We need a six-wheeled unmanned ground vehicle, driven by radio, for research groups that take instruments over fields, tracks and paved yards. It carries 25 kg in an open bay. The usual instrument box is 550 x 350 x 170 mm, and our mounting plates use M6 screws on a 50 mm grid. Small sensors, up to 5 kg a side out of that 25, should screw on beside the bay. Figure on 12 vehicles a year. It's a premium product: reliability and easy repair count for more than price.

Loaded, it should do at least 2 m/s, run 3 hours at a walk, turn on the spot even on dry paving, and climb, descend and hold a 30 degree slope. It must also hold there if power fails, yet we need to be able to push it when the battery is flat. It has to ride over a 70 mm stone under any one wheel without a hard jolt or the hull touching, with at least 130 mm free under the loaded hull. Use the 13 x 5.00-6 turf tyres we already stock (330 mm across, 124 wide). It works in rain and spray but won't wade. I want a stop button on the vehicle and a stop on the radio.

It must pass an 850 mm gate, and fit a van space 1.3 m long and 900 mm high, aerial included. Keep it under 110 kg empty. We lift it loaded, with two slings hanging straight down from a spreader bar. A technician should be able to change one wheel's drive with hand tools, without taking the hull apart.

**Design reasoning**

**What the ground asks of each wheel**

I budget 86 kg for the vehicle. Adding up the pieces gives nearer 96 kg, or 121 with the payload. The load cases round that to 120 kg, or 1,177 N. Shared evenly, that is 196 N a wheel.

Turning on the spot on paving sets the steady torque. At a friction of 0.8 a tyre slips at 0.8 x 196 x 0.165 = 25.9 N m. The 30 degree slope asks less: 1,177 x 0.5 x 0.165 / 6 = 16.2 N m. For landings I load one shock mount with 2,300 N. At full bump that means about 990 N at the wheel, five times its share. I also check a 1 g knock from the side, taken by one wheel.

**Turning inside a gate's width**

Steered wheels would scrub less than skid steering, but they need room. A 330 x 124 tyre sweeps a radius of 176 mm. Pushed out to the 850 mm gate, its middle is 363 mm from the centreline, which leaves 187 mm for half the hull. Half the instrument box and a 12 mm wall use exactly that, with nothing left for an arm or a drive. So the sides run at different speeds, and the motors pay for the scrub.

Two motors in the hull with chains would save four motors. But the chains would have to follow six moving wheels through mud, and one broken chain would stop a side. I put a motor in each wheel and make all six drives alike.

**Six arms and where they hang**

Rigid axles are simpler, but a stone under a middle wheel would lift its neighbours. A rocker linkage needs a cross connection through the bay. Six separate swing arms with coil-over shocks leave the bay clear.

Each arm is 195 mm long. That leaves 30 mm between pivot axis and tyre at every angle, and the bracket's round end takes 20.5. The rear and middle arms trail. A trailing front arm would put its bracket 50 mm ahead of the tyre, where there is no hull, so the front arms lead. Their brackets stand back to back with the middle ones.

The wheel rises 91 mm and drops 16 from rest. At full bump the tyre clears the deck by 17 mm. The spring is 5.2 mm wire with 12 turns, 21 N/mm. The payload lowers the hull by about 9 mm.

The pivot runs in two 6805 bearings 97 mm apart, one in the side plate and one in an end plate on an outrigger. At full bump the inner one carries (2,300 x 72.5 + 986 x 16.5) / 97 = 1.9 kN, against a static rating of about 2.6. Dowels at both ends of the outrigger keep the seats in line. The arm is 18 mm 7075, with a channel 14 deep for the leads.

**A gearbox that fits a six-inch rim**

The motor is a frameless 70 x 18 unit: 1.25 N m steady, 3.5 peak, 3,500 rpm. Two 5:1 planetary stages give 25:1. At 90 % that is 28 N m steady and 78 peak, at 140 rpm.

Both stages share one bought 72-tooth ring. At peak, each second sun mesh carries 3.5 x 5 / 0.009 / 3 = 648 N. On 8 mm of module 1 tooth that is about 260 MPa, which suits case-hardened steel. The second-stage pins carry 1,296 N at 4.6 mm from their disc, or 280 MPa in bending.

The wheel turns on two 32905 taper rollers with 20 mm between load centres. The side knock asks 1,177 x 165 / 20 = 9.7 kN of their 21. The 100 mm housing reaches into the rim, and its 72 fins stay outside in the air.

A spring-applied 2 N m brake on each motor shaft holds 50 N m at the wheel. A plug in the tail releases all six from the vehicle's own 24 V, or from an outside battery when the pack is flat.

**A wet bay and a dry tail**

Two 12 mm side plates carry everything. They are joined by a cross member, bay wall, tail plate, rear deck and belly. Their pockets leave a 2 mm skin where nothing is fastened. The bay is open and drains through five holes. Behind its wall the electronics sit in a compartment with sealed seams, a gasketed hatch and two one-way drain valves.

The 48 V, 20 Ah pack lies under the bay floor, mostly forward of the middle axle, to balance the tail. Six amplifiers are bolted to the belly plate, which takes their heat. Tray and shelf stand above them and lift out: they measure 240 x 272, the hatch 252 x 282.

Leads run along each arm into the hollow pivot shaft and end in a sealed socket. From there one 9 mm cable goes to the amplifier, through a gland where it leaves the bay. The red button, the radio and a watchdog each open two loops of a safety relay. That opens the contactor, cuts the motor torque and sets the brakes.

**Twelve a year**

At this number I avoid moulds and patterns. Most structural parts are milled from 6061 plate, and flat panels are laser-cut 5052. Housings, rims and shafts are turned. Suns and planets are hobbed in 16MnCr5 and case-hardened. Milling asks for rounded pocket corners and few set-ups, so most pockets open to one face. Tyres, bearings, motors, brakes, dampers and most electronics are bought.

**How it goes together**

Drives, arms, shocks and wheels are built on the bench. Rails, battery and cross walls go on the belly plate, then the rear deck, side plates, nose and side decks. The arms slide in from outside, and each is closed by its end plate. Amplifiers, tray, shelf, bay floor and cover follow.

To change a drive, the technician takes off the wheel, shock and end plate, lifts out the bay floor (for a rear wheel, the cover, shelf and tray) to pull one plug, and slides the arm out.

**Against the brief**

The pull test under lifting, the side knock, the wheel key and every point below that isn't met yet still hold up the release.

- Gate and van: met. 764 mm of 850 over the axle ends, 1,170 of 1,300 long, 800 of 900 to the aerial's tip.
- Mass: met by estimate, 86 to 96 kg of 110; to be weighed.
- Bay: met. The floor is 619 x 386 with 192 above it for the 550 x 350 x 170 box, and has closed M6 nuts on a 50 mm grid.
- Payload: met. The usual box spans the floor rails. A compact 25 kg load would bend a 2.5 mm floor by about 4 mm, and a hard landing could bring its nuts, 16 mm above the battery, down on it. So the floor is 4 mm thick: it bends 4 x (2.5 / 4)³ = 1 mm, or 5 at 5 g, for 1 kg more.
- Side sensors: met, with two M5 threads a side. 5 kg at 5 g gives about 45 MPa in the deck, of about 275.
- Speed: met. 140 rpm is 2.4 m/s, against 2.
- Three hours: to be tested. 960 Wh allows 320 W on average, and holding the brakes off takes 89 W of it. Computer and contactor take 34 more, which leaves 197 for driving.
- Turning on paving: met at a friction of 0.8, but partly on peak torque. The middle of the bay lies ahead of the middle axle, so a full payload there puts about 215 N on each front wheel. That asks 0.8 x 215 x 0.165 = 28.4 N m, against 28 steady. Grippier ground asks more, and how long the motors stand that heat has to be worked out.
- Slope: climbing and holding met, 16.2 N m against 28 steady and 50 braked, given a friction of at least 0.58. Wet grass may give less, so the buyer must be asked if it counts. Descending at a walk returns about 0.8 kW. At full speed it returns up to 1.4 kW, and the brake resistors are rated for 1.2, so on descents steeper than 20 degrees the computer must hold it to 1.8 m/s, or 589 x 1.8 = 1.1 kW, a limit still to be programmed. They shed their heat into the side plates, whose temperature has to be worked out before descending counts as met, and a long descent is to be tested.
- Pushing with a flat battery: not met yet. A 24 V, 5 Ah battery would hold the brakes off for 5 / 3.72 = 1.34 hours, but it and the release plug have still to be added to the model. The effort is to be tested. With all six brakes off, a 30 degree slope pulls with 1,177 x 0.5 = 589 N, so the release plug has a hand switch on its lead that sets them again when let go. The plug also cuts the motor torque, so that the motors stay off.
- 70 mm stone: met on travel, about 77 mm at the front wheels when loaded, and the drive housings clear the ground by 79. The ride is to be tested. Droop is short, so a wheel hangs free over deeper holes.
- Clearance: met, about 150 mm under the loaded hull, where 130 is asked.
- Lifting: met by the sums. Each handle's share is 589 N, and a lifting point should hold four times that, or 2.4 kN. Pulled midway between feet 254 mm apart, the 16 x 18 bar then sees 2,400 x 254 / 4 / 864 = 176 MPa, against a yield of about 275. Its four M5 screws carry 0.6 kN each of about 6, and the side plate's ribs bend to about 40 MPa. Handles, screws and side plates must still be pull-tested at 2.4 kN before release; the balance is to be tested.
- Rain: to be tested. Wading is excluded.
- Stops: met on the vehicle by the red button. The sender for driving and stopping by radio isn't in the model yet and must be chosen.
- Drive change: met; only the floor or the hatch is opened.
- Reliability: not shown without a life sum for gears and bearings.
- Price: not costed.

The side knock is the weak case. It loads each pivot bearing with 1,177 x 205 / 97 = 2.5 kN upright and 1,177 x 191 / 97 = 2.3 kN fore and aft, together 3.4 kN. That is above their static rating, so the races may dent. It also bends the outrigger to about 140 MPa, with twist on top, and brings the rim's 5 mm web near yield. At peak torque the wheel key also relies on a tight nut. Without its friction, the aluminium keyway sees 260 MPa. All this stays open: before release the pivots need stronger bearings, the rim a thicker web and the wheel a second key, and the outrigger's twist has to be worked out.

design.py (build123d, millimetres) builds the pieces and their assembly, and ends with product, the parts list, where each made piece names the folder of its shop programs. Its other words: bodies: what moves as one, the first standing still; joins: how the copies of a body hold; joints: a tree, each at 0 in the pose drawn; flexible: thin and springy; stops: copies that meet at the end of a range; loops: pins that close a linkage; couples: gears, screws, belts and cables; rolls: how it runs on the floor; springs: their two ends; cables: drawn only; order: each copy with the way it comes from, and how far; show: about six seconds of the product at work; along: threaded on before the wire is fixed; carries: the load of its use; yearly: how many are made in a year; spec: the ratings, loads, sizes and flows of such a product; drives: what moves each axis; tools: tool points with their payload. Part 1 of 4:

FILE: design.py
"""Six-wheeled, skid-steered ground vehicle: a tub of bolted plates on six swing arms, each with a geared hub drive.

The nose points to -x, so the left side is -y. x = 0 is the middle axle.
"""
import math
from collections import defaultdict

from build123d import *


# ---------------------------------------------------------------- screws (ISO 4762, 7380, 10642), all set with medium threadlocker
PITCH = {3: 0.5, 4: 0.7, 5: 0.8, 6: 1, 8: 1.25}
TAP_DRILL = {3: 2.5, 4: 3.3, 5: 4.2, 6: 5, 8: 6.8}
CLEARANCE = {3: 3.4, 4: 4.5, 5: 5.5, 6: 6.6}
COUNTERBORE = {4: 8, 5: 9.5, 6: 11}
CAP_HEAD = {3: 5.5, 4: 7, 5: 8.5, 6: 10}
SOCKET = {3: 2.5, 4: 3, 5: 4, 6: 5}
BUTTON_HEAD = {4: (7.6, 2.5), 5: (9.5, 3), 6: (10.5, 4), 8: (14, 5)}  # across, and its key
COUNTERSUNK_HEAD, BUTTON_HIGH = 2.24, 0.55  # times the thread's diameter
HEAD_SUNK = 0.5  # a cap head lies this far under the face
CLINCH, CLINCH_SHANK = {3: (4.2, 6.3, 1.5), 4: (5.4, 7.9, 2), 6: (8.7, 11, 4)}, 0.9  # self-clinching nuts: hole, body, height
BLIND_NUT = (8, 12, 9)  # the closed barrel of the M6 clinch nut: across, long, depth of its thread
WASHER, NUT = (6.4, 12, 1.6), (6, 10, 5.2)  # ISO 7089 and ISO 4032, M6
DOWEL_D, DOWEL_TIGHT, DOWEL_FREE, DOWEL_ROOM = 5, 4.98, 5.02, 1  # m6 pins, their reamed holes, and the room under a tip
LEAD_IN, EDGE = 0.5, 0.3  # chamfers at seats and shaft ends, and at other turned edges

# ---------------------------------------------------------------- hull
HULL_IN, SIDE_T = 194, 12  # half the width inside; side plate
HULL_OUT = HULL_IN + SIDE_T
NOSE_X, TAIL_X, BROW_X = -505, 538, -380
BELLY_Z, CHIN_Z, NOSE_Z, DECK_Z = 168, 305, 374, 450
NOSE_SLOPE, NOSE_T, CHIN_X = 45, 3, -503
KEEL_X = CHIN_X + (CHIN_Z - BELLY_Z) / math.tan(math.radians(NOSE_SLOPE))
NOSE_L = math.hypot(KEEL_X - CHIN_X, CHIN_Z - BELLY_Z)
NOSE_SCREWS = (20, 88, 156)  # down the slope
SKIN, POCKET_R = 2, 5  # what a lightening pocket leaves; its corners
REAR_COLUMNS = [(246, 332), (338, 424), (430, 500)]
BAY_COLUMNS = [(-77, -17), (-7, 50), (60, 117), (126, 151)]
SIDE_POCKETS = {
    (368, 421): [(-323, -261), (-190, -149), (-139, -107), *BAY_COLUMNS],
    (305, 358): [(-450, -373), (-355, -303), (-295, -277), (-165, -148), (-139, -87), *BAY_COLUMNS],
    (366, 421): REAR_COLUMNS[::2],  # they end below the shock mount's screws, and the brake resistor sits between them
    (260, 360): [*REAR_COLUMNS[:2], (430, 517)],
    (260, 297): [(-432, -361), (-355, -238), (-192, -85), (-79, 38), (44, 168)],
    (184, 254): [(-364, -266), (-164, -85), (-79, 38), (44, 168), *REAR_COLUMNS[:2], (430, 517)],
}
BROW_POCKETS = [[(-417, 368), (-373, 368), (-373, 421), (-398, 421), (-417, 408)], [(-464, 368), (-426, 368), (-426, 384), (-440, 392), (-464, 378)]]
PAYLOAD_HOLES = [(-429, 401), (-363, 400), (-173, 340)]  # M6 for equipment: two counterbored, one tapped
BEAM_D, BEAM_WALLS, BEAM_END = 43, (8, 7, 4), 18  # nose cross member: depth; front, top and bottom wall
BEAM_WEB = (138, 4)  # between the bumper's screws the front wall is thinner: half the span, and what is left
BEAM_X, BEAM_Z, BEAM_SLOT = (-493, -471), (316, 360), (5, 3)  # a slot links each pair of counterbores: wide, deep
BEAM_SCREWS = [(x, z) for x in BEAM_X for z in BEAM_Z]
STRIP_X, STRIP_W, STRIP_T, STRIP_SCREWS = -482, 40, 6, (-140, -70, 0, 70, 140)
STRIP_NOTCH_Y, STRIP_NOTCH = 162, (16, 8, 3)  # two recesses in its front edge: long, wide, deep
BUMPER_D, BUMPER_H, BUMPER_R, BUMPER_GRIP, BUMPER_SCREW = 28, 76, 20, 10, 151
BUMPER_Z, BUMPER_HOLLOW = NOSE_Z - BUMPER_H / 2, (272, 52, 18)  # hollow at the back
BELLY_T, WEAR_T, WEAR_X, WEAR_W = 3, 4, (-360, 522), 380
WEAR_SCREWS = [(-350, 0), (120, 0), *((x, way * 177) for x in (-350, -190, -40, 120, 330, 500) for way in (-1, 1))]
DRAIN_D, DRAINS = 10, [(163, 0), *((x, way * 176) for x in (-250, 163) for way in (-1, 1))]  # let the rain out of the open bay, three of them at the foot of its wall
DRAIN_VALVES, DRAIN_VALVE = [(200, 0), (500, 0)], (14, 2.5, 1)  # let condensate out at either end of the electronics' compartment: across, outer flange, inner lip
BELLY_SCREWS = (-340, -275, -155, -60, 40, 140, 260, 350, 440, 520)
WALL_T, WALL_X, TAIL_PLATE_X = 10, 174, 524  # front faces of the bay wall and the tail plate
WALL_SCREWS, WALL_FEET, WALL_TOP_SCREW = (235, 320, 400), (-140, -50, 50, 140), 73
TAIL_TOP_SCREW = 185
WALL_RIM, WALL_RIB = 17, 6
DECK_T, DECK_OUT, DECK_END, DECK_EDGE = 12, 348, 535, 2
DECK_UNDER = DECK_Z - DECK_T
DECK_FRONT = [(BROW_X, HULL_OUT), (BROW_X, 262), (-332, DECK_OUT)]
DECK_SCREWS, DECK_SPARES = (229, 276), [(-224, 320), (-88, 320)]  # the spare holes are M5, for equipment
DECK_POCKETS = [(-329, -234), (-196, -97), (-79, 35), (41, 156), (174, 195), (213, 345), (363, 491)]
GUSSET_X, GUSSET_T, GUSSET_OUT, GUSSET_LOW, GUSSET_SCREWS = (-338, -88, 165, 510), 8, 312, 372, (384, 414)
HANDLE_X, HANDLE_T, HANDLE_Z, HANDLE_BAR, HANDLE_EDGE = 6, 16, 528, 18, 2
HANDLE_SPAN, HANDLE_TOP, HANDLE_FOOT, HANDLE_LOW = 144, 81, 34, 423  # half the span, half the top bar
HANDLE_SCREWS = [(way * (HANDLE_SPAN - HANDLE_FOOT / 2) + step, 432) for way in (-1, 1) for step in (-8, 8)]
POINT_X, POINT_Y, POINT_T, POINT_H, POINT_HALF, POINT_SHOULDER = 427, 260, 10, 92, 81, 33  # pointed brackets
POINT_BASE, POINT_BOLTS, POINT_SCREW, FIN_SCREW = (174, 76, 10), (73, 28), 50, 22
RAIL_X, RAIL_Y, RAIL_T, RAIL_SCREWS = (-345, 105), 158, 8, (-336, -192, -48, 96)
FLOOR_Z, FLOOR_T, FLOOR_X, FLOOR_GRID, GRID_X = 254, 4, -446, 50, -377  # its nuts end 16 above the battery
HAND_SLOT, HAND_SLOT_X = (26, 90), (-412, 148)  # to lift the floor by
COVER_X, COVER_HALF, COVER_Z, COVER_WALL, COVER_TOP = (262, 532), 150, 480, 4, 3
COVER_GAP, COVER_PAD = 4, 16  # the cover stands on a pad under each screw, and the gasket shows all round
GASKET_T, GASKET_SEAT, GASKET_RIM = 6, 1, 0.5  # squeezed by a sixth when the pads meet the deck
LUG_X, LUG_Y, LUG_W, LUG_GRIP = 212, 92, 27, 10  # the two tall lugs ahead of the cover
EAR_X, EAR_W = (385, 480), 22
COVER_SCREWS = [(x, way * y) for x, y in ((LUG_X + 22, LUG_Y), *((x, COVER_HALF + EAR_W / 2) for x in EAR_X)) for way in (-1, 1)]
HATCH_RIM, REAR_DECK_SCREWS = 9, (230, 330, 450)
PANEL_BOSS = (10, 5)  # under the cover's top, so that the panel's screws end blind
PANEL_X, PANEL, PANEL_RIM = 408, (146, 210, 4), 14
PANEL_SCREWS = [(a * (PANEL[0] - PANEL_RIM) / 2, b * (PANEL[1] - PANEL_RIM) / 2) for a in (-1, 1) for b in (-1, 1)]
STOP_AT, STOP_HOLE, RESET_AT, RESET_HOLE = (290, -108), 22.3, (340, 126), 16.2
ANTENNA_Y, ANTENNA_Z, ANTENNA_OUT, ANTENNA_L, ANTENNA_LEAN, ANTENNA_HOLE = 128, 465, 90, 335, 5, 10.2
SWITCH_AT, SWITCH_HOLE, SWITCH_CASE, SWITCH_POLE = (-163, 362), 22.3, (44, 42), 12  # in the tail plate, clear of the shelf's way out
SOCKETS, SOCKET_HOLE = {"Charge socket": (160, 385), "Tow socket": (160, 345)}, 19.2  # in the tail plate

# ---------------------------------------------------------------- suspension: u along the hull from a bracket's back, z up, s out from the middle
TYRE_D, TRACK, REACH = 330, 632, 215
AXLE_Z = TYRE_D / 2
FRONT_BRACKET, REAR_BRACKET = -215, 195
STATIONS = {"front": (FRONT_BRACKET, -1), "middle": (FRONT_BRACKET, 1), "rear": (REAR_BRACKET, 1)}  # the front arms lead, the others trail
ARM_L, ARM_DROP = 195, 12
PIVOT_U, PIVOT_Z = REACH - ARM_L * math.cos(math.radians(ARM_DROP)), AXLE_Z + ARM_L * math.sin(math.radians(ARM_DROP))
FLANGE_T, FLANGE_W, FLANGE_SCREW, FLANGE_BOLT, NUT_POCKET = 12, 42, (10, 393), (32, 333), (16, 5.5)
RIGGER_T, RIGGER_RIB, RIGGER_Z, RIGGER_END, RIGGER_SCREWS = 18, 8, (230, 293), 296, (247, 261, 275)
RIGGER_ROOT, RIGGER_WAIST = HULL_OUT + FLANGE_T, 388
END_T, END_CAP, END_CAP_H, CAP_EDGE, CAP_SCREW, END_SCREWS, LOBE_R = 10, 40, 6, 1.5, 13.5, (245, 284), 23
ROOT_DOWELS, END_DOWELS, DOWEL_SUNK = (236, 286), (236, 273), 10  # pressed into the outrigger, they keep the two pivot bearings in line
ROOT_DOWEL_L, END_DOWEL_L = 30, 16
PIVOT_SHIM = (32, 36.8, 0.5)  # behind the outer bearing; picked from steps of 0.1 to leave under 0.1 of end play
MOUNT_W, MOUNT_SCREW, MOUNT_SCREW_Z = 36, 11, 429
ARM_OUT, ARM_T, ARM_R, ARM_BORE, ARM_COVER_T = 230, 18, 68, 104, 2.5
ARM_CHANNEL = [(0, 7), (30, 7), (56, 18), (94, 18), (112, 32), (128, 32), (138, 19), (165, 19)]  # half its width along the arm
ARM_CHANNEL_D, CABLE_HOLE, CABLE_Z = 14, 13, -11
GROMMET, GROMMET_AT = (11.4, 13.4, 7), 8  # lines the pivot shaft's cross hole: bore, outside, length; from the axis
ARM_COVER_SCREWS = [(45, -26), (45, 26), (108, -42), (108, 42), *((ARM_L + 62 * math.cos(math.radians(a)), 62 * math.sin(math.radians(a))) for a in range(-120, 121, 60))]
SHAFT_D, SHAFT_BORE, SHAFT_FLOOR, SHAFT_FLANGE_T, SHAFT_BOLT_R = 28, 18.5, 6, 5, 18.5  # hollow pivot shaft, shut at its outer end
SOCKET_THREAD, SOCKET_TAPPED, SOCKET_NOSE = (20, 1.5, 8), 10, (17, 1, 11)  # an M17 hybrid socket seals its inner end: diameter, pitch, length
PLUG_RING, PLUG_ELBOW, PLUG_OUTLET = (24, 5, 12.5), (18, 21), (16, 28)  # the angled plug on it
OUTLET_DROP = {"front": 40, "middle": 11, "rear": 11}  # degrees below level; each points the way of its arm
EYE_ON_ARM, EYE_TOP, EYE_W, EYE_D, EYE_R = (82, 32), (58, 420), 10, 14, 10  # the shock's eyes
BUSH_BORE, BUSH_FLANGE, BUSH_FLANGE_T = 8.2, 18, 1.6  # an M8 screw clamps a bush in each eye
SHOCK_S = 227  # the spring passes the hull by 3 and the tyre by 10
EYE_IN = SHOCK_S - EYE_W / 2
EYE_LOW = (Pos(PIVOT_U, PIVOT_Z) * Rot(0, 0, -ARM_DROP) * Pos(*EYE_ON_ARM)).position
SHOCK_L = math.dist(EYE_TOP, (EYE_LOW.X, EYE_LOW.Y))
DROOP, BUMP = 5, 27  # degrees of arm swing, 107 of wheel travel
SPRING_D, SPRING_WIRE, SPRING_COILS, SPRING_TOP, SPRING_FOOT, SPRING_SQUEEZE = 36, 5.2, 12, 31, 47, 9.6  # 21 N/mm: 205 N at rest, 1070 at the bump stop
SPRING_L = round(SHOCK_L - SPRING_TOP - SPRING_FOOT, 1)
SPRING_PILOT, ROD_D, ROD_FLANGE = (25, 2.5), 8, 22  # the spring's bore of 25.6 passes over the rod's flange
RETAINER_T, RETAINER_RECESS = 6, 2  # the recess sits on that flange, so that the slotted retainer can't slide out

# ---------------------------------------------------------------- hub drive: z runs outward from the arm's outer face; inside
BEARINGS = {"6801": (12, 21, 5), "6901": (12, 24, 6), "6805": (25, 37, 7)}
RACEWAY, BALL_SHARE = {"6801": 14.9, "6901": 15.8, "6805": 28.8}, 0.55  # over the inner ring; a ball's share of the section
TAPER, CUP_W, CUP_BORE, CUP_SLOPE = (25, 42, 12), 9, 34.4, 15  # wheel bearings 32905, back to back: 20 between their load centres, 21 kN static; a 1 g knock from the side asks 10
FINS, FIN_D, FIN_ROOT, FIN_GAP, FIN_END = 72, 172, 71, 4, 19
DRIVE_BOLT_R, HOUSING_D, NOSE_BOLT_R, NOSE_FLANGE_T = 60, 100, 45.5, 5
BRAKE_FACE, BRAKE_D, BRAKE_L, BRAKE_BOLT_R, BRAKE_BORE, BRAKE_SPOT = 19, 76, 32, 33, 10, 1.5
SHIELD_T, SHIELD_D, SHIELD_DISC, SHIELD_EAR, SHIELD_BOLT_R, LEAD_NOTCH = 4.5, 94, 72, 14, 42, 7
SHIELD_BACK = BRAKE_FACE + SHIELD_T
STATOR_Z, STATOR_D, STATOR_BORE, STACK, WINDING, ROTOR_BORE, AIR_GAP = 31, 70, 51, 18, 5, 40, 0.6  # frameless motor 70 x 18
STATOR_SHOULDER = STATOR_D - 2
ROTOR_BEARINGS, BULKHEAD, BULKHEAD_BOSS, ROTOR_HOLES = (21.5, 50), (55, 57), 30, (13.5, 9)  # six holes lighten the rotor's hub
SHAFT_END, BRAKE_KEY, MAGNET = -2, (3, 3, 10), (6, 3)
MAGNET_Z, MAGNET_HOLE, HOLDER_D, HOLDER_SPIGOT = -10.5, 6.1, 10, 5  # the magnet's face is 1.3 from the sensor, and its back 5.5 from the steel shaft
BRAKE_KEY_Z, BRAKE_KEY_SUNK, BOARD_T = BRAKE_FACE - 7, 1.8, 1.6
MODULE, SUN, PLANET, RING, GEAR_WIDTHS, BACKLASH, TOOTH_EDGE = 1, 18, 27, 72, (6, 8), 0.06, 0.6
STAGE_RATIO, PLANET_R = 1 + RING / SUN, MODULE * (SUN + PLANET) / 2
ROTOR_KEY, ROTOR_KEY_Z, ROTOR_KEY_SUNK, ROTOR_KEYWAY = (4, 4, 12), STATOR_Z + STACK / 2, 2.5, 7.8  # DIN 6885
ENCODER_TURN = -30  # the board's corners lie between the brake's screws
WAVE_WASHER, WAVE_GAP, WAVE_H = (17, 20.6), 0.6, 0.8  # bore and outside; it takes up the play of the rotor's bearings
CARRIER_D, CARRIER_T, AXLE_DISC_T, SUN_HEX = 57, 4, 5, 13
PIN_D, PIN_HEAD, THRUST_WASHER, END_PLAY, GEAR_PLAY = 6, (13, 1), (6.1, 12, 0.5), 0.1, 0.5  # each planet runs between the hard head of its pin and a hard washer
PIN_FREE = [wide + 2 * END_PLAY + THRUST_WASHER[2] for wide in GEAR_WIDTHS]
PIN_UNDERCUT = (0.15, 0.5)  # depth, radius
PIN_LENGTHS = [PIN_FREE[0] + CARRIER_T, PIN_FREE[1] + AXLE_DISC_T]  # pressed in until they are flush
CARRIER_Z = round(BULKHEAD[1] + GEAR_PLAY + PIN_HEAD[1] + PIN_FREE[0], 1)
RING_END = round(CARRIER_Z + CARRIER_T + GEAR_PLAY + PIN_HEAD[1] + PIN_FREE[1], 1)
STAGES = [round(face - free + END_PLAY, 1) for face, free in zip((CARRIER_Z, RING_END), PIN_FREE)]
RING_D, RING_W, RING_KEYWAY, RING_PIN, RING_PIN_Z, HOUSING_END = 83, 22, (4.05, 1.5), (4, 8), RING_END - 4, RING_END + 5
SUN_L, SUN_BORE, SUN_PIN_L, SUN_PILOT = round(RING_END - CARRIER_Z - THRUST_WASHER[2] - 2 * END_PLAY, 1), PIN_D + 0.05, 16, (5.9, 2.5)
AXLE_D, AXLE_BEARINGS, SEAL, SEAL_Z, SEAL_LEAD_IN = 25, (85, 99), (30, 47, 5), 113, (27.3, 25)  # the sleeve's lead-in, to DIN 3760: diameter, degrees
NOSE_D, NOSE_END, NOSE_RING = 53, SEAL_Z + SEAL[2], (79, 2)
PRESS, PLAY, JOURNAL_FIT, SEAT_FIT, SPIGOT_PLAY = 0.03, 0.03, 0.01, 0.02, 0.15  # on a diameter; journals k5, seats N7
ROTOR_SEATS = (BEARINGS["6801"][1], BEARINGS["6901"][1] - SEAT_FIT / 2)  # H7, floating; K7
RING_SEAT, RING_PIN_HOLE = RING_D - 0.08, 3.97  # the ring is shrunk in, and stays tight in a housing at 70 C
NEEDLE_D, NEEDLE_SEAT, NEEDLE_BORE, PIN_GROUND = 10, 9.988, 6.025, 5.995  # drawn cups in N6 bores on h6 pins, as ISO 3245 asks: 0.01 to 0.04 of running play
PIN_HOLE, PIVOT_SEAT = PIN_D - PRESS, BEARINGS["6805"][1] + 0.01  # an undersize dowel reamer; H7
HOUSING_WAIST, HOUSING_NECK, WEB_POCKET = (77, 33.5, 52), 90, (13, 36, 16.5)  # round the stator: diameter, from, to; round the gears; between the drive's bolts: width, arc, depth

# ---------------------------------------------------------------- wheel: z runs outward from the tyre's middle plane
WHEEL_Z = TRACK / 2 - ARM_OUT
BEAD_GRIP = 1.6  # the tyre's beads are stretched so far
BEAD_R, BEAD_HALF, LIP_R, LIP_T, BARREL_T = 76.2, 44.5, 86, 3, 2.4  # rim 6 x 3.5 inch
SPLIT, RIM_RING_T, RIM_PILOT_R, HUB_BACK, WHEEL_FACE, BOSS_END, BOSS_D, DISH_R, DISH_SLOPE = 24, 8, 48, 33, 38, 52, 44, 69.5, 30
KIDNEY_R, KIDNEY_W, KIDNEY_ARC, KIDNEY_FLOOR, VALVE_R, AIR_Z = 56, 25, 70, 28, 57, 31
RIM_SCREWS = range(30, 360, 60)
RIM_SEAL = (133, 2)  # O-ring between the halves
NUT_D, NUT_T, NUT_EDGE, NUT_FLATS, NUT_COLLAR, NUT_SET_Z, AXLE_THREAD, AXLE_PITCH, AXLE_TIP = 40, 11, 0.8, 36, 4, 6, 20, 1.5, 66
WHEEL_KEY, WHEEL_KEY_Z, WHEEL_KEY_SUNK, WHEEL_KEYWAY = (8, 7, 16), 41.5, 4, 15.8  # DIN 6885
TYRE_W, TREADS, TREAD_GROOVE, TREAD_ROWS = 124, 54, 3.2, (13.5, 39)
ZIGZAG = [(3.5, 0), (-3.5, 27), (3, 46), (3, 66)]  # round the tyre, across it
VALVE_ANGLES = {"front": 132, "middle": 180, "rear": 100}

# ---------------------------------------------------------------- battery and electronics
BATTERY, BATTERY_X = (400, 300, 58), -140  # forward, against the weight of the tail
BATTERY_FEET = [(BATTERY_X + x, y) for x in (-170, 170) for y in (-120, 120)]
BATTERY_HANDLE = (120, 38, 9, 12)  # at each end: wide, standing out, its bar, high
TRAY_X, TRAY_HALF, TRAY_T, POST_L = (277, 517), 136, 2, (60, 80)  # tray and shelf lift out through the hatch
POSTS = [(x, way * (TRAY_HALF - 8)) for x in (TRAY_X[0] + 8, TRAY_X[1] - 8) for way in (-1, 1)]
TRAY_Z = BELLY_Z + POST_L[0] + TRAY_T
SHELF_Z = TRAY_Z + POST_L[1] + TRAY_T
UNIT_FLANGE, UNIT_FOOT, UNIT_FLANGE_T, PLUG_H = 12, 7.5, 3.5, 3
AMPLIFIER, AMPLIFIER_X, AMPLIFIER_Y = (88, 72, 36), {"middle": 319, "front": 397, "rear": 475}, 66  # all six lie under the hatch
RESISTOR, RESISTOR_AT = (50, 56, 24), (381, 395)  # one on each side plate, which takes its heat
WHEEL_CABLE, LANE_Z, LANE_Y, FEED_Y = 9, 188, {"middle": 153, "front": 165, "rear": 178}, 143  # the cables beside the amplifiers
BAY_LANES, GLAND_Y = {"middle": (171, 200), "front": (185, 240)}, 160  # the wheels' cables under the bay floor, as (y, z)
COMB_X, COMB_T, COMB_SLOT, COMB_TOP, COMB_SCREW = (-70, 50), 10, WHEEL_CABLE + 0.2, 248, 178
BATTERY_LEADS, BATTERY_LEAD_Z, RISER_X = {"plus": (-108, 128, -32), "charge": (78, 110, 0), "minus": (108, 128, 32)}, 200, 218  # y of its socket, x of its sideways run, y of its gland
GLANDS = [*((y, BATTERY_LEAD_Z) for *_, y in BATTERY_LEADS.values()), *((way * GLAND_Y, z) for _, z in BAY_LANES.values() for way in (-1, 1))]
GLAND_THREAD, GLAND_HOLE, GLAND_H, GLAND_NUT = (16, 1.5, 7), 16.2, 23, (22, 5)  # M16, for cables of 4.5 to 10
TRAY_UNITS = {"Computer": ((456, 0), (90, 200, 30), 0), "Converter": ((330, -55), (110, 70, 30), 90), "Radio": ((340, 98), (80, 50, 22), 0),
              "Network switch": ((330, 44), (70, 44, 22), 0), "Inertial unit": ((456, 118), (30, 30, 14), 0)}  # where, how large, and how it is turned
SHELF_UNITS = {"Bus block": ((397, 0), (220, 44, 40), 90), "Safety relay": ((330, -70), (90, 72, 24), 90), "Contactor": ((470, -95), (50, 50, 48), 0),
               "Branch fuses": ((470, -45), (56, 36, 30), 0), "Fuse holder": ((470, -5), (60, 26, 30), 0), "Shunt regulator": ((470, 72), (90, 60, 30), 90)}
PLUGS = {  # on each unit, from the middle of its foot
    "Amplifier": {"wheel": (44, 18, LANE_Z - BELLY_Z), "supply": (44, -18, LANE_Z - BELLY_Z), "in": (0, 20, 36), "out": (0, -20, 36)},
    "Brake resistor": {"lead": (0, 0, 24)},
    "Bus block": {"minus": (32, 0, 40), "plus": (-95, -22, 30), "shunt plus": (58, -22, 18), "shunt minus": (86, -22, 18), "converter": (-75, 0, 40),
                  **{f"{side} {station}": (way * 110, 14 - 14 * k, 28) for side, way in (("left", -1), ("right", 1)) for k, station in enumerate(AMPLIFIER_X)}},
    "Fuse holder": {"in": (-18, 0, 30), "out": (22, 0, 30)},
    "Contactor": {"in": (-12, -25, 38), "out": (-25, 0, 30), "tap": (16, 14, 48), "bus": (-16, 14, 48), "coil": (-16, -10, 48)},
    "Branch fuses": {"tap": (16, -8, 30), "bus": (-16, -8, 30), "converter": (-20, 8, 30), "precharge": (-4, 8, 30)},
    "Converter": {"in": (10, 0, 30), "minus": (-20, 0, 30), "supply": (42, 10, 30)},
    "Shunt regulator": {"plus": (-14, 30, 18), "minus": (14, 30, 18), "left": (-30, 0, 30), "right": (30, 0, 30)},
    "Safety relay": {"loops": (20, 15, 24), "contacts": (20, -15, 24)},
    "Computer": {"can": (-30, -88, 30), "network": (-30, 44, 30), "inertial": (0, 80, 30), "board": (-30, 70, 30)},
    "Radio": {"antenna": (0, 14, 22), "stop": (-25, -12, 22), "network": (20, -12, 22)},
    "Network switch": {"radio": (0, 10, 22), "computer": (22, 0, 22)},
    "Inertial unit": {"computer": (0, 0, 14)},
}
STOP_BOARD, STOP_BOARD_AT, BOARD_POST = (130, 90), (324, 55), 8
STOP_BOARD_HOLES = [(a * (STOP_BOARD[0] / 2 - 5), b * (STOP_BOARD[1] / 2 - 5)) for a in (-1, 0, 1) for b in (-1, 1)]
BOARD_PLUGS = {"supply": (-44, 37), "computer": (-18, 37), "radio": (18, 37), "brakes": (42, 37), "stop": (-44, -37), "reset": (-28, -37), "contactor": (-14, -37), "precharge": (18, -37),
               "tow": (44, -37), "contacts": (-58, 16), "loops": (-58, -12)}

UP, DOWN = (Align.CENTER, Align.CENTER, Align.MIN), (Align.CENTER, Align.CENTER, Align.MAX)
X, Y, Z = Vector(1, 0, 0), Vector(0, 1, 0), Vector(0, 0, 1)
SIDES = {"left": -1, "right": 1}


# ================================================================ features
def polar(radius, angle):
    return radius * math.cos(math.radians(angle)), radius * math.sin(math.radians(angle))


def circle_of(radius, angles, z):
    return [(*polar(radius, a), z) for a in angles]


def on(spots, z):
    return [(x, y, z) for x, y in spots]


def facing(point, way):
    return Location(Plane(point, z_dir=way))


def drilled(mouths, out, d, depth):
    """Plain holes; out points from the mouth into the open."""
    with Locations(*[facing(p, out) for p in mouths]):
        Cylinder(d / 2, depth, align=DOWN, mode=Mode.SUBTRACT)


def tapped(mouths, out, m, depth, blind=True):
    drilled(mouths, out, m, depth)
    if blind:
        drilled(mouths, out, TAP_DRILL[m], depth + 2 * PITCH[m])


def counterbored(mouths, out, m, through, sunk=None):
    drilled(mouths, out, CLEARANCE[m], through)
    drilled(mouths, out, COUNTERBORE[m], sunk or m + HEAD_SUNK)


def countersunk(mouths, out, m, through):
    head = COUNTERSUNK_HEAD * m / 2
    drilled(mouths, out, CLEARANCE[m], through)
    with Locations(*[facing(p, out) for p in mouths]):
        Cone(m / 2, head, head - m / 2, align=DOWN, mode=Mode.SUBTRACT)


def pivot_seat(mouths, out, depth, shim=0):
    """An H7 seat for a 6805 bearing with its lead-in, and behind it a shoulder that meets the outer ring only."""
    drilled(mouths, out, PIVOT_SEAT, BEARINGS["6805"][2] + shim)
    drilled(mouths, out, PIVOT_SHIM[0], depth)
    with Locations(*[facing(p, out) for p in mouths]):
        Cone(PIVOT_SEAT / 2, PIVOT_SEAT / 2 + LEAD_IN, LEAD_IN, align=DOWN, mode=Mode.SUBTRACT)


def outline(corners, radius=0):
    """A polygon with rounded corners; a corner's third number is its own radius."""
    with BuildSketch() as shape:
        Polygon(*[c[:2] for c in corners], align=None)
        for corner in corners:
            if r := corner[2] if len(corner) > 2 else radius:
                fillet(shape.vertices().sort_by_distance((*corner[:2], 0))[0], r)
    return shape.sketch


def both_ways(half):
    """An outline that is symmetric about its y axis, from its right half."""
    return [*half, *[(-x, *rest) for x, *rest in half[::-1]]]


def box_outline(xs, ys, radius):
    return outline([(xs[0], ys[0]), (xs[1], ys[0]), (xs[1], ys[1]), (xs[0], ys[1])], radius)


def pockets(shapes, z, depth):
    """Cuts the shapes into the face at z, downward, or upward if depth is negative."""
    with BuildSketch(Plane.XY.offset(z)) as floors:
        add(shapes)
    extrude(floors.sketch, -depth, mode=Mode.SUBTRACT)


def turned(section):
    """Revolves a section of (radius, z) points about z."""
    revolve(Plane.XZ * outline(section), Axis.Z)


def ring_section(bore, d, low, high, edge=EDGE):
    a, b = bore / 2, d / 2
    return [(a + edge, low), (b - edge, low), (b, low + edge), (b, high - edge), (b - edge, high), (a + edge, high), (a, high - edge), (a, low + edge)]


def flank(teeth, thick, radius):
    """Half the angle that a 20 degree involute tooth takes at a radius; thick is its width on the pitch circle."""
    pitch = MODULE * teeth / 2
    roll = lambda r: math.acos(min(pitch * math.cos(math.radians(20)) / r, 1))
    involute = lambda r: math.tan(roll(r)) - roll(r)
    return math.degrees(thick / 2 / pitch + involute(pitch) - involute(radius))


def gear_outline(teeth, root, tip, thick):
    """A spur gear with a tooth on +x; root and tip are diameters."""
    low = max(root, MODULE * teeth * math.cos(math.radians(20))) / 2
    foot, top = flank(teeth, thick, low), flank(teeth, thick, tip / 2)
    with BuildSketch() as gear:
        with BuildLine():
            for k in range(teeth):
                a = 360 * k / teeth
                for way in (-1, 1):
                    ThreePointArc(*[polar(r, a + way * flank(teeth, thick, r)) for r in (low, (low + tip / 2) / 2, tip / 2)])
                    if low > root / 2:
                        Line(polar(root / 2, a + way * foot), polar(low, a + way * foot))
                Line(polar(tip / 2, a - top), polar(tip / 2, a + top))
                Line(polar(root / 2, a + foot), polar(root / 2, a + 360 / teeth - foot))
        make_face()
    return gear.sketch


def spur(teeth):
    return teeth, MODULE * (teeth - 2.5), MODULE * (teeth + 2), MODULE * math.pi / 2 - BACKLASH


def hobbed(teeth):
    """The outline that a hob leaves; the turned blank gives the tips and their chamfers."""
    _, root, tip, thick = spur(teeth)
    return gear_outline(teeth, root, tip + 0.2, thick)


def hexagon(across):
    with BuildSketch() as shape:
        RegularPolygon(across / 2, 6, major_radius=False)
    return shape.sketch


RING_TEETH = (RING, MODULE * (RING - 1.6), MODULE * (RING + 2.5), MODULE * math.pi / 2 + BACKLASH)


# ================================================================ hull
def at_stations(spots):
    """A bracket's (u, z) holes as (x, z) on the side plate."""
    return [(back + way * u, z) for back, way in STATIONS.values() for u, z in spots]


def on_slope(run):
    return CHIN_X + polar(run, NOSE_SLOPE)[0], CHIN_Z - polar(run, NOSE_SLOPE)[1]


RIGGER_HOLES = [(RIGGER_T / 2, z) for z in RIGGER_SCREWS]
DOWEL_HOLES = [(RIGGER_T / 2, z) for z in ROOT_DOWELS]
MOUNT_HOLES = [(EYE_TOP[0] + way * MOUNT_SCREW, MOUNT_SCREW_Z) for way in (-1, 1)]
GUSSET_HOLES = [(x, z) for x in GUSSET_X for z in GUSSET_SCREWS]
HANDLE_HOLES = [(HANDLE_X + x, z) for x, z in HANDLE_SCREWS]
WALL_HOLES = [(x + WALL_T / 2, z) for x in (WALL_X, TAIL_PLATE_X) for z in WALL_SCREWS]
REAR_DECK_HOLES = [(x, DECK_Z - DECK_T / 2) for x in REAR_DECK_SCREWS]
DECK_HOLES = [(x, s) for x in (*GUSSET_X, *(x for x, _ in at_stations(RIGGER_HOLES[:1]))) for s in DECK_SCREWS]
POINT_HOLES = [(a * POINT_BOLTS[0], b * POINT_BOLTS[1]) for a in (-1, 1) for b in (-1, 1)]
POINT_FEET = [(-POINT_SCREW, 0), (POINT_SCREW, 0), (0, -FIN_SCREW), (0, FIN_SCREW)]
RAIL_HOLES = [(x, way * RAIL_Y) for x in RAIL_SCREWS for way in (-1, 1)]
FOOT_HOLES = [*RAIL_HOLES, *BATTERY_FEET, *POSTS, *((x, way * COMB_SCREW) for x in COMB_X for way in (-1, 1)), *((x + WALL_T / 2, y) for x in (WALL_X, TAIL_PLATE_X) for y in WALL_FEET)]
TAIL_HOLES = [(TAIL_PLATE_X + WALL_T / 2, way * TAIL_TOP_SCREW) for way in (-1, 1)]
PAYLOAD_GRID = [(GRID_X + FLOOR_GRID * i, FLOOR_GRID * (j - 2.5)) for i in range(11) for j in range(6)]
BELLY_HOLES = [(x, way * (HULL_IN + SIDE_T / 2)) for x in BELLY_SCREWS for way in (-1, 1)]
NOSE_HOLES = [(run, way * (HULL_IN + SIDE_T / 2)) for run in NOSE_SCREWS for way in (-1, 1)]
SLOPE_OUT = Vector(-polar(1, NOSE_SLOPE)[1], -polar(1, NOSE_SLOPE)[0])


def shifted(at, turn, spots):
    return [tuple((Pos(*at) * Rot(0, 0, turn) * Pos(*spot)).position)[:2] for spot in spots]


def unit_feet(at, size, turn=0):
    return shifted(at, turn, [(way * (size[0] / 2 + UNIT_FOOT), 0) for way in (-1, 1)])


AMPLIFIERS = {(side, station): ((x, way * AMPLIFIER_Y), AMPLIFIER, way * 90) for side, way in SIDES.items() for station, x in AMPLIFIER_X.items()}
AMPLIFIER_HOLES = [spot for unit in AMPLIFIERS.values() for spot in unit_feet(*unit)]
RESISTOR_HOLES = unit_feet(RESISTOR_AT, RESISTOR)


def make_left_side_plate():
    """z = 0 is the inner face."""
    with BuildPart() as plate:
        extrude(outline([on_slope((NOSE_X - CHIN_X) / polar(1, NOSE_SLOPE)[0]), (KEEL_X, BELLY_Z), (TAIL_X, BELLY_Z), (TAIL_X, DECK_Z), (BROW_X, DECK_Z), (NOSE_X, NOSE_Z)]), SIDE_T)
        cells = [box_outline(column, row, POCKET_R) for row, columns in SIDE_POCKETS.items() for column in columns]
        pockets(cells + [outline(corners, POCKET_R) for corners in BROW_POCKETS], 0, SKIN - SIDE_T)
        pivot_seat(on(at_stations([(PIVOT_U, PIVOT_Z)]), SIDE_T), Z, SIDE_T)
        drilled(on(at_stations(DOWEL_HOLES), SIDE_T), Z, DOWEL_FREE, ROOT_DOWEL_L - DOWEL_SUNK - FLANGE_T + DOWEL_ROOM)
        counterbored(on(BEAM_SCREWS, SIDE_T), Z, 6, SIDE_T)
        pockets([box_outline(BEAM_X, (z - BEAM_SLOT[0] / 2, z + BEAM_SLOT[0] / 2), 0) for z in BEAM_Z], SIDE_T, BEAM_SLOT[1])
        counterbored(on(WALL_HOLES, SIDE_T), Z, 5, SIDE_T)
        counterbored(on(REAR_DECK_HOLES, SIDE_T), Z, 4, SIDE_T)
        counterbored(on(at_stations([FLANGE_SCREW, *RIGGER_HOLES, *MOUNT_HOLES]), 0), -Z, 6, SIDE_T)
        for d, depth in (NUT_POCKET, (CLEARANCE[6], SIDE_T)):
            drilled(on(at_stations([FLANGE_BOLT]), 0), -Z, d, depth)
        counterbored(on(GUSSET_HOLES + HANDLE_HOLES, 0), -Z, 5, SIDE_T)
        counterbored(on(PAYLOAD_HOLES[:2], SIDE_T), Z, 6, SIDE_T)
        tapped(on(PAYLOAD_HOLES[2:], 0), -Z, 6, SIDE_T, blind=False)
        tapped(on(RESISTOR_HOLES, 0), -Z, 4, 8)
        tapped([(x, BELLY_Z, SIDE_T / 2) for x in BELLY_SCREWS], -Y, 5, 11)
        tapped([(*on_slope(run), SIDE_T / 2) for run in NOSE_SCREWS], SLOPE_OUT, 5, 10)
    return plate.part


def make_right_side_plate():
    return mirror(make_left_side_plate(), Plane.XY)


def make_cross_member():
    """A channel that is open to the rear; x runs across the hull, z = 0 is its front."""
    front, top, bottom = BEAM_WALLS
    with BuildPart() as beam:
        extrude(box_outline((-HULL_IN, HULL_IN), (CHIN_Z, NOSE_Z), 0), BEAM_D)
        pockets([box_outline((BEAM_END - HULL_IN, HULL_IN - BEAM_END), (CHIN_Z + bottom, NOSE_Z - top), 9)], BEAM_D, BEAM_D - front)
        pockets([box_outline((-BEAM_WEB[0], BEAM_WEB[0]), (CHIN_Z + bottom, NOSE_Z - top), 9)], front, front - BEAM_WEB[1])
        for way in (-1, 1):
            tapped([(way * HULL_IN, z, x - NOSE_X) for x, z in BEAM_SCREWS], way * X, 6, 12)
        tapped([(way * BUMPER_SCREW, BUMPER_Z, 0) for way in (-1, 1)], -Z, 6, front, blind=False)
        tapped([(y, NOSE_Z, STRIP_X - NOSE_X) for y in STRIP_SCREWS], Y, 4, top, blind=False)
    return beam.part


def make_nose_strip():
    """Its front edge is at +y."""
    (long, wide, deep), front = STRIP_NOTCH, STRIP_W / 2
    with BuildPart() as strip:
        extrude(box_outline((0.5 - HULL_IN, HULL_IN - 0.5), (-front, front), 2), STRIP_T)
        pockets([box_outline((way * STRIP_NOTCH_Y - long / 2, way * STRIP_NOTCH_Y + long / 2), (front - wide, front + wide), 3.5) for way in (-1, 1)], STRIP_T, deep)
        countersunk([(y, 0, STRIP_T) for y in STRIP_SCREWS], Z, 4, STRIP_T)
    return strip.part


def make_bumper():
    with BuildPart() as bumper:
        Box(2 * HULL_OUT, BUMPER_H, BUMPER_D, align=UP)
        fillet(bumper.edges().filter_by(Axis.X).group_by(Axis.Z)[-1], BUMPER_R)
        long, wide, deep = BUMPER_HOLLOW
        pockets([box_outline((-long / 2, long / 2), (-wide / 2, wide / 2), 9)], 0, -deep)
        for d, depth in ((WASHER[1] + 1, BUMPER_D - BUMPER_GRIP), (CLEARANCE[6], BUMPER_D)):
            drilled([(way * BUMPER_SCREW, 0, BUMPER_D) for way in (-1, 1)], Z, d, depth)
    return bumper.part


def make_nose_plate():
    with BuildPart() as plate:
        extrude(box_outline((1.5, NOSE_L), (-HULL_OUT, HULL_OUT), 0), NOSE_T)
        drilled(on(NOSE_HOLES, NOSE_T), Z, CLEARANCE[5], NOSE_T)
    return plate.part


def make_belly_plate():
    with BuildPart() as plate:
        extrude(box_outline((KEEL_X, TAIL_X), (-HULL_OUT, HULL_OUT), 0), BELLY_T)
        drilled(on(BELLY_HOLES, BELLY_T), Z, CLEARANCE[5], BELLY_T)
        drilled(on(FOOT_HOLES, BELLY_T), Z, CLEARANCE[4], BELLY_T)
        drilled(on(AMPLIFIER_HOLES + WEAR_SCREWS, BELLY_T), Z, CLINCH[4][0], BELLY_T)
        drilled(on(DRAINS + DRAIN_VALVES, BELLY_T), Z, DRAIN_D, BELLY_T)
    return plate.part


def make_wear_sheet():
    """It has screws of its own; those that carry the hull's parts bear on the belly plate, in its windows."""
    with BuildPart() as sheet:
        extrude(box_outline(WEAR_X, (-WEAR_W / 2, WEAR_W / 2), 8), WEAR_T)
        countersunk(on(WEAR_SCREWS, 0), -Z, 4, WEAR_T)
        pockets([box_outline((x - 8, x + 8), (y - 8, y + 8), 7) for x, y in FOOT_HOLES + AMPLIFIER_HOLES + DRAINS + DRAIN_VALVES if x < WEAR_X[1]], WEAR_T, WEAR_T)
    return sheet.part


def cross_wall(top):
    """A plate between the side plates, with six lightening pockets in the face at z = WALL_T."""
    low = BELLY_Z + WALL_RIM
    wide, high = (2 * (HULL_IN - WALL_RIM) + WALL_RIB) / 3, (DECK_UNDER - 6 - low + WALL_RIB) / 2
    extrude(box_outline((-HULL_IN, HULL_IN), (BELLY_Z, top), 0), WALL_T)
    corners = [(WALL_RIM - HULL_IN + i * wide, low + j * high) for i in range(3) for j in range(2)]
    pockets([box_outline((x, x + wide - WALL_RIB), (z, z + high - WALL_RIB), 9) for x, z in corners], WALL_T, WALL_T - SKIN)
    for way in (-1, 1):
        tapped([(way * HULL_IN, z, WALL_T / 2) for z in WALL_SCREWS], way * X, 5, 11)
    tapped([(y, BELLY_Z, WALL_T / 2) for y in WALL_FEET], -Y, 4, 11)


def make_bay_wall():
    """Parts the wet bay from the electronics; each cable passes it in a gland."""
    with BuildPart() as wall:
        cross_wall(DECK_Z)
        counterbored([(way * WALL_TOP_SCREW, DECK_Z - DECK_T / 2, 0) for way in (-1, 1)], -Z, 4, WALL_T)
        drilled(on(GLANDS, 0), -Z, GLAND_HOLE, SKIN)
    return wall.part


def make_tail_plate():
    (y, z), room = SWITCH_AT, SWITCH_CASE[0] / 2 + 1.5
    with BuildPart() as tail:
        cross_wall(DECK_UNDER)
        pockets([box_outline((-y - room, -y + room), (z - room, z + room), 7)], WALL_T, WALL_T - SKIN)
        drilled([(-y, z, 0)], -Z, SWITCH_HOLE, SKIN)
        drilled([(-y, z, 0) for y, z in SOCKETS.values()], -Z, SOCKET_HOLE, SKIN)
        tapped([(y, DECK_UNDER, WALL_T / 2) for _, y in TAIL_HOLES], Y, 5, 10)
    return tail.part


def make_floor_rail():
    with BuildPart() as rail:
        extrude(box_outline(RAIL_X, (BELLY_Z, FLOOR_Z), 0), RAIL_T)
        pockets([box_outline((a + 7, b - 7), (BELLY_Z + 7, FLOOR_Z - 10), 12) for a, b in zip(RAIL_SCREWS, RAIL_SCREWS[1:])], RAIL_T, RAIL_T)
        tapped([(x, BELLY_Z, RAIL_T / 2) for x in RAIL_SCREWS], -Y, 4, 11)
        tapped([(x, FLOOR_Z, RAIL_T / 2) for x in RAIL_SCREWS], Y, 4, 9)
    return rail.part


def make_bay_floor():
    with BuildPart() as floor:
        extrude(box_outline((FLOOR_X, WALL_X - 1), (1 - HULL_IN, HULL_IN - 1), 3), FLOOR_T)
        drilled(on(RAIL_HOLES, FLOOR_T), Z, CLEARANCE[4], FLOOR_T)
        drilled(on(PAYLOAD_GRID, FLOOR_T), Z, CLINCH[6][0], FLOOR_T)
        with BuildSketch(), Locations(*[(x, 0) for x in HAND_SLOT_X]):
            SlotOverall(HAND_SLOT[1], HAND_SLOT[0], rotation=90)
        extrude(amount=FLOOR_T, mode=Mode.SUBTRACT)
    return floor.part


def make_cable_comb():
    """Stands between rail and side plate, with a slot for each wheel's cable; the tie that holds it in is left out"""
    with BuildPart() as comb:
        extrude(box_outline((RAIL_Y + RAIL_T / 2 + 0.5, HULL_IN - 0.5), (BELLY_Z, COMB_TOP), 2), COMB_T)
        pockets([box_outline((y - COMB_SLOT / 2, y + COMB_SLOT / 2), (z - COMB_SLOT / 2, COMB_TOP + 5), 4.5) for y, z in BAY_LANES.values()], COMB_T, COMB_T)
        tapped([(COMB_SCREW, BELLY_Z, COMB_T / 2)], -Y, 4, 11)
    return comb.part


def make_right_deck():
    """z = 0 is the underside."""
    with BuildPart() as deck:
        extrude(outline([DECK_FRONT[0], (*DECK_FRONT[1], 40), (*DECK_FRONT[2], 40), (DECK_END, DECK_OUT, 5), (DECK_END, HULL_OUT)]), DECK_T)
        chamfer([e for e in deck.faces().sort_by(Axis.Z)[-1].edges() if e.center().Y > HULL_OUT + 1], DECK_EDGE)
        inner = HULL_OUT + HANDLE_T + 1
        feet = [HANDLE_X + way * (HANDLE_SPAN - HANDLE_FOOT / 2) for way in (-1, 1)]
        pockets([box_outline((x - HANDLE_FOOT / 2 - 1, x + HANDLE_FOOT / 2 + 1), (HULL_OUT - 5, inner), 3.5) for x in feet], DECK_T, DECK_T)
        cells = [box_outline(xs, (inner + 5 if any(xs[0] - 20 < x < xs[1] + 20 for x in feet) else HULL_OUT + 6, DECK_OUT - 8), 9) for xs in DECK_POCKETS[1:]]
        cells.append(outline([(DECK_POCKETS[0][0], HULL_OUT + 6), (DECK_POCKETS[0][1], HULL_OUT + 6), (DECK_POCKETS[0][1], DECK_OUT - 8), (-310, DECK_OUT - 8), (DECK_POCKETS[0][0], 320)], 9))
        pockets(cells, 0, SKIN - DECK_T)
        countersunk(on(DECK_HOLES, DECK_T), Z, 5, DECK_T)
        tapped([(POINT_X + x, POINT_Y + y, DECK_T) for x, y in POINT_HOLES], Z, 6, DECK_T, blind=False)
        tapped(on(DECK_SPARES, DECK_T), Z, 5, DECK_T, blind=False)
    return deck.part


def make_left_deck():
    return mirror(make_right_deck(), Plane.XZ)


def make_gusset():
    with BuildPart() as gusset:
        extrude(outline([(HULL_OUT, DECK_UNDER), (HULL_OUT, GUSSET_LOW), (HULL_OUT + 12, GUSSET_LOW, 6), (GUSSET_OUT, DECK_UNDER - 10, 4), (GUSSET_OUT, DECK_UNDER)]), GUSSET_T)
        tapped([(HULL_OUT, z, GUSSET_T / 2) for z in GUSSET_SCREWS], -X, 5, 11)
        tapped([(s, DECK_UNDER, GUSSET_T / 2) for s in DECK_SCREWS], Y, 5, 10)
    return gusset.part


def make_handle():
    """Its feet pass through the deck and are screwed to the side plate, at z = 0."""
    inner = HANDLE_SPAN - HANDLE_FOOT
    outside = both_ways([(HANDLE_SPAN, HANDLE_LOW, 4), (HANDLE_SPAN, DECK_Z + 13, 10), (HANDLE_TOP, HANDLE_Z, 14)])
    inside = both_ways([(inner, HANDLE_LOW - 9, 0), (inner, DECK_Z + 18, 14), (HANDLE_TOP - 9, HANDLE_Z - HANDLE_BAR, 10)])
    with BuildPart() as handle:
        extrude(outline(outside) - outline(inside), HANDLE_T)
        fillet(handle.faces().sort_by(Axis.Z)[-1].edges() + handle.faces().sort_by(Axis.Z)[0].edges(), HANDLE_EDGE)
        tapped(on(HANDLE_SCREWS, 0), -Z, 5, 11)
    return handle.part


def make_bracket_base():
    long, wide, thick = POINT_BASE
    with BuildPart() as base:
        extrude(box_outline((-long / 2, long / 2), (-wide / 2, wide / 2), 10), thick)
        drilled(on(POINT_HOLES, thick), Z, CLEARANCE[6], thick)
        countersunk(on(POINT_FEET, 0), -Z, 5, thick)
        pockets([box_outline((a * 12, a * (POINT_BOLTS[0] - 9)), (b * 10, b * (wide / 2 - 4)), 7) for a in (-1, 1) for b in (-1, 1)], 0, SKIN - thick)
    return base.part


def make_bracket_frame():
    with BuildPart() as frame:
        extrude(outline(both_ways([(POINT_HALF, 0, 0), (POINT_HALF, POINT_SHOULDER, 6), (10, POINT_H, 12)])), POINT_T)
        pockets([outline([(way * 12, 20), (way * 70, 20), (way * 70, 28), (way * 12, 76)], 3.5) for way in (-1, 1)], POINT_T, POINT_T)
        tapped([(way * POINT_SCREW, 0, POINT_T / 2) for way in (-1, 1)], -Y, 5, 12)
    return frame.part


def make_bracket_fin():
    root, tip = POINT_T / 2, POINT_BASE[1] / 2
    with BuildPart() as fin:
        extrude(outline([(root, 0), (tip, 0), (tip, 24, 20), (root + 10, POINT_H - 14, 8), (root, POINT_H - 10)]), POINT_T)
        tapped([(FIN_SCREW, 0, POINT_T / 2)], -Y, 5, 12)
    return fin.part

def make_rear_deck():
    """z = 0 is the underside."""
    front, half = WALL_X + WALL_T, COVER_HALF - HATCH_RIM
    with BuildPart() as deck:
        extrude(box_outline((front, TAIL_X), (-HULL_IN, HULL_IN), 0), DECK_T)
        pockets([box_outline((COVER_X[0] + HATCH_RIM, COVER_X[1] - HATCH_RIM), (-half, half), 9)], DECK_T, DECK_T)
        pockets([cover_room(GASKET_RIM)], DECK_T, GASKET_SEAT)
        cells = [box_outline((front + 7, COVER_X[0]), (-62, 62), 9)]
        for way in (-1, 1):
            cells += [box_outline((front + 7, COVER_X[0]), (way * 104, way * 177), 9), box_outline((COVER_X[0] + 6, 373), (way * (COVER_HALF + 1), way * 177), 9), box_outline((397, 468), (way * (COVER_HALF + 1), way * 177), 9)]
            tapped([(x, way * HULL_IN, DECK_T / 2) for x in REAR_DECK_SCREWS], way * Y, 4, 10)
        pockets(cells, 0, SKIN - DECK_T)
        tapped([(front, way * WALL_TOP_SCREW, DECK_T / 2) for way in (-1, 1)], -X, 4, 12)
        tapped(on(COVER_SCREWS, DECK_T), Z, 5, 7.5)
        countersunk(on(TAIL_HOLES, DECK_T), Z, 5, DECK_T)
    return deck.part


def cover_outline(ears=True):
    """The cover's footprint, with its two lugs ahead and two ears on each side."""
    half = [(COVER_X[0], LUG_Y - LUG_W / 2, 7), (LUG_X, LUG_Y - LUG_W / 2, 6), (LUG_X, LUG_Y + LUG_W / 2, 6), (COVER_X[0], LUG_Y + LUG_W / 2, 7), (COVER_X[0], COVER_HALF, 8)]
    for x in EAR_X if ears else ():
        half += [(x - EAR_W / 2, COVER_HALF, 7), (x - EAR_W / 2, COVER_HALF + EAR_W, 8), (x + EAR_W / 2, COVER_HALF + EAR_W, 8), (x + EAR_W / 2, COVER_HALF, 7)]
    half.append((COVER_X[1], COVER_HALF, 8))
    return outline(half + [(x, -y, r) for x, y, r in half[::-1]])


def cover_room(rim):
    return box_outline((COVER_X[0] + rim, COVER_X[1] - rim), (rim - COVER_HALF, COVER_HALF - rim), 7)


def make_gasket():
    """Keeps rain out of the hatch."""
    with BuildPart() as gasket:
        extrude(cover_room(GASKET_RIM + 0.3) - cover_room(HATCH_RIM), GASKET_T)
    return gasket.part


def make_cover():
    high, panel = COVER_Z - DECK_Z, [(PANEL_X + x, y) for x, y in PANEL_SCREWS]
    with BuildPart() as cover:
        extrude(Pos(0, 0, COVER_GAP) * cover_outline(ears=False), high - COVER_GAP)
        extrude(Pos(0, 0, COVER_GAP) * cover_outline(), LUG_GRIP - COVER_GAP)
        with Locations(*COVER_SCREWS):
            Cylinder(COVER_PAD / 2, COVER_GAP, align=UP)
        pockets([cover_room(COVER_WALL)], 0, COVER_TOP - high)
        with Locations(*on(panel, high - COVER_TOP)):
            Cylinder(PANEL_BOSS[0] / 2, PANEL_BOSS[1], align=DOWN)
        counterbored(on(COVER_SCREWS[:2], high), Z, 5, high, high - LUG_GRIP)
        drilled(on(COVER_SCREWS[2:], LUG_GRIP), Z, CLEARANCE[5], LUG_GRIP)
        drilled(on([STOP_AT], high), Z, STOP_HOLE, COVER_TOP)
        drilled(on([RESET_AT], high), Z, RESET_HOLE, COVER_TOP)
        tapped(on(panel, high), Z, 3, 5)
        drilled([(COVER_X[0], ANTENNA_Y, ANTENNA_Z - DECK_Z)], -X, ANTENNA_HOLE, COVER_WALL)
    return cover.part


def make_raised_panel():
    long, wide, thick = PANEL
    with BuildPart() as panel:
        extrude(box_outline((-long / 2, long / 2), (-wide / 2, wide / 2), 6), thick)
        pockets([box_outline((way * 5, way * (long / 2 - PANEL_RIM)), (PANEL_RIM - wide / 2, wide / 2 - PANEL_RIM), 7) for way in (-1, 1)], thick, thick - 1.5)
        countersunk(on(PANEL_SCREWS, thick), Z, 3, thick)
    return panel.part


def electronics_plate(units):
    extrude(box_outline(TRAY_X, (-TRAY_HALF, TRAY_HALF), 6), TRAY_T)
    drilled(on(POSTS, TRAY_T), Z, CLEARANCE[4], TRAY_T)
    drilled(on([spot for unit in units.values() for spot in unit_feet(*unit)], TRAY_T), Z, CLINCH[4][0], TRAY_T)


def make_tray():
    with BuildPart() as tray:
        electronics_plate(TRAY_UNITS)
    return tray.part


def make_shelf():
    with BuildPart() as shelf:
        electronics_plate(SHELF_UNITS)
        drilled(on(shifted(STOP_BOARD_AT, 90, STOP_BOARD_HOLES), TRAY_T), Z, CLINCH[3][0], TRAY_T)
    return shelf.part


def make_stop_board():
    with BuildPart() as board:
        Box(*STOP_BOARD, BOARD_T, align=UP)
        drilled(on(STOP_BOARD_HOLES, BOARD_T), Z, 3.2, BOARD_T)
    return board.part


# ================================================================ suspension
def make_flange_plate():
    low = RIGGER_Z[0]
    with BuildPart() as plate:
        extrude(outline([(0, low), (RIGGER_T, low), (FLANGE_W, low + 37, 10), (FLANGE_W, 345, 14), (20, 385, 14), (20, DECK_UNDER - 1), (0, DECK_UNDER - 1)]), FLANGE_T)
        tapped(on([FLANGE_SCREW], FLANGE_T), Z, 6, FLANGE_T, blind=False)
        drilled(on([FLANGE_BOLT, *RIGGER_HOLES], FLANGE_T), Z, CLEARANCE[6], FLANGE_T)
        drilled(on(DOWEL_HOLES, FLANGE_T), Z, DOWEL_FREE, FLANGE_T)
    return plate.part


def make_outrigger_lh():
    """x runs out from the hull's middle, z = 0 is the bracket's back. The beam carries the end plate, the head carries the deck."""
    low, high = RIGGER_Z
    head = [(RIGGER_ROOT + 6, RIGGER_WAIST, 9), (286, DECK_UNDER - 14, 4), (286, DECK_UNDER, 0), (RIGGER_ROOT, DECK_UNDER, 0)]
    with BuildPart() as rigger:
        extrude(outline([(RIGGER_ROOT, low, 0), (RIGGER_END, low, 0), (RIGGER_END, high, 0), (252, high, 7), *head]), RIGGER_T)
        pockets([box_outline((RIGGER_ROOT - 9, RIGGER_END), (high, RIGGER_WAIST + 4), 0)], RIGGER_T, RIGGER_T - RIGGER_RIB)  # leaves the sloping rib
        pockets([box_outline((RIGGER_ROOT + 22, RIGGER_END - 22), (low + 8, high - 8), 7)], 0, 4 - RIGGER_T)
        tapped([(RIGGER_ROOT, z, u) for u, z in RIGGER_HOLES], -X, 6, 15)
        tapped([(RIGGER_END, z, RIGGER_T / 2) for z in END_SCREWS], X, 6, 15)
        for s, way, heights in ((RIGGER_ROOT, -X, ROOT_DOWELS), (RIGGER_END, X, END_DOWELS)):
            drilled([(s, z, RIGGER_T / 2) for z in heights], way, DOWEL_TIGHT, DOWEL_SUNK + DOWEL_ROOM)
        tapped([(s, DECK_UNDER, RIGGER_T / 2) for s in DECK_SCREWS], Y, 5, 10)
    return rigger.part


def make_outrigger_rh():
    return mirror(make_outrigger_lh(), Plane.XY)


def make_end_plate_rh():
    """Holds the outer pivot bearing behind its round cap."""
    top, back, lobe = RIGGER_Z[1], PIVOT_U - LOBE_R, END_CAP / 2 + 0.5
    with BuildPart() as plate:
        with BuildSketch():
            add(outline([(PIVOT_U - lobe, PIVOT_Z), (PIVOT_U + polar(lobe, 15)[0], PIVOT_Z + polar(lobe, 15)[1]), (RIGGER_T + 3, top, 6), (back, top, 3), (back, RIGGER_Z[0])]))
            with Locations((PIVOT_U, PIVOT_Z)):
                Circle(lobe)
        extrude(amount=END_T)
        with Locations((PIVOT_U, PIVOT_Z, END_T)):
            Cylinder(END_CAP / 2, END_CAP_H, align=UP)
        chamfer(plate.edges().group_by(Axis.Z)[-1], CAP_EDGE)
        pivot_seat([(PIVOT_U, PIVOT_Z, 0)], -Z, END_T + 1, PIVOT_SHIM[2])
        drilled([(RIGGER_T / 2, z, 0) for z in END_DOWELS], -Z, DOWEL_FREE, END_DOWEL_L - DOWEL_SUNK + DOWEL_ROOM)
        tapped([(PIVOT_U, PIVOT_Z + CAP_SCREW, END_T + END_CAP_H)], Z, 3, END_CAP_H, blind=False)  # a screw plugs this hole, by which the bearing is pushed out
        counterbored([(RIGGER_T / 2, z, END_T) for z in END_SCREWS], Z, 6, END_T)
    return plate.part


def make_end_plate_lh():
    return mirror(make_end_plate_rh(), Plane.YZ)


def make_shock_mount():
    """The shock's top eye is at the origin."""
    top, half, thick = DECK_UNDER - 0.5 - EYE_TOP[1], MOUNT_W / 2, EYE_IN - HULL_OUT
    with BuildPart() as mount:
        extrude(outline(both_ways([(6, -11, 5), (half, 2, 5), (half, top, 2)])), thick)
        tapped([(0, 0, thick)], Z, 8, thick, blind=False)
        tapped([(u - EYE_TOP[0], z - EYE_TOP[1], 0) for u, z in MOUNT_HOLES], -Z, 6, 12)
    return mount.part
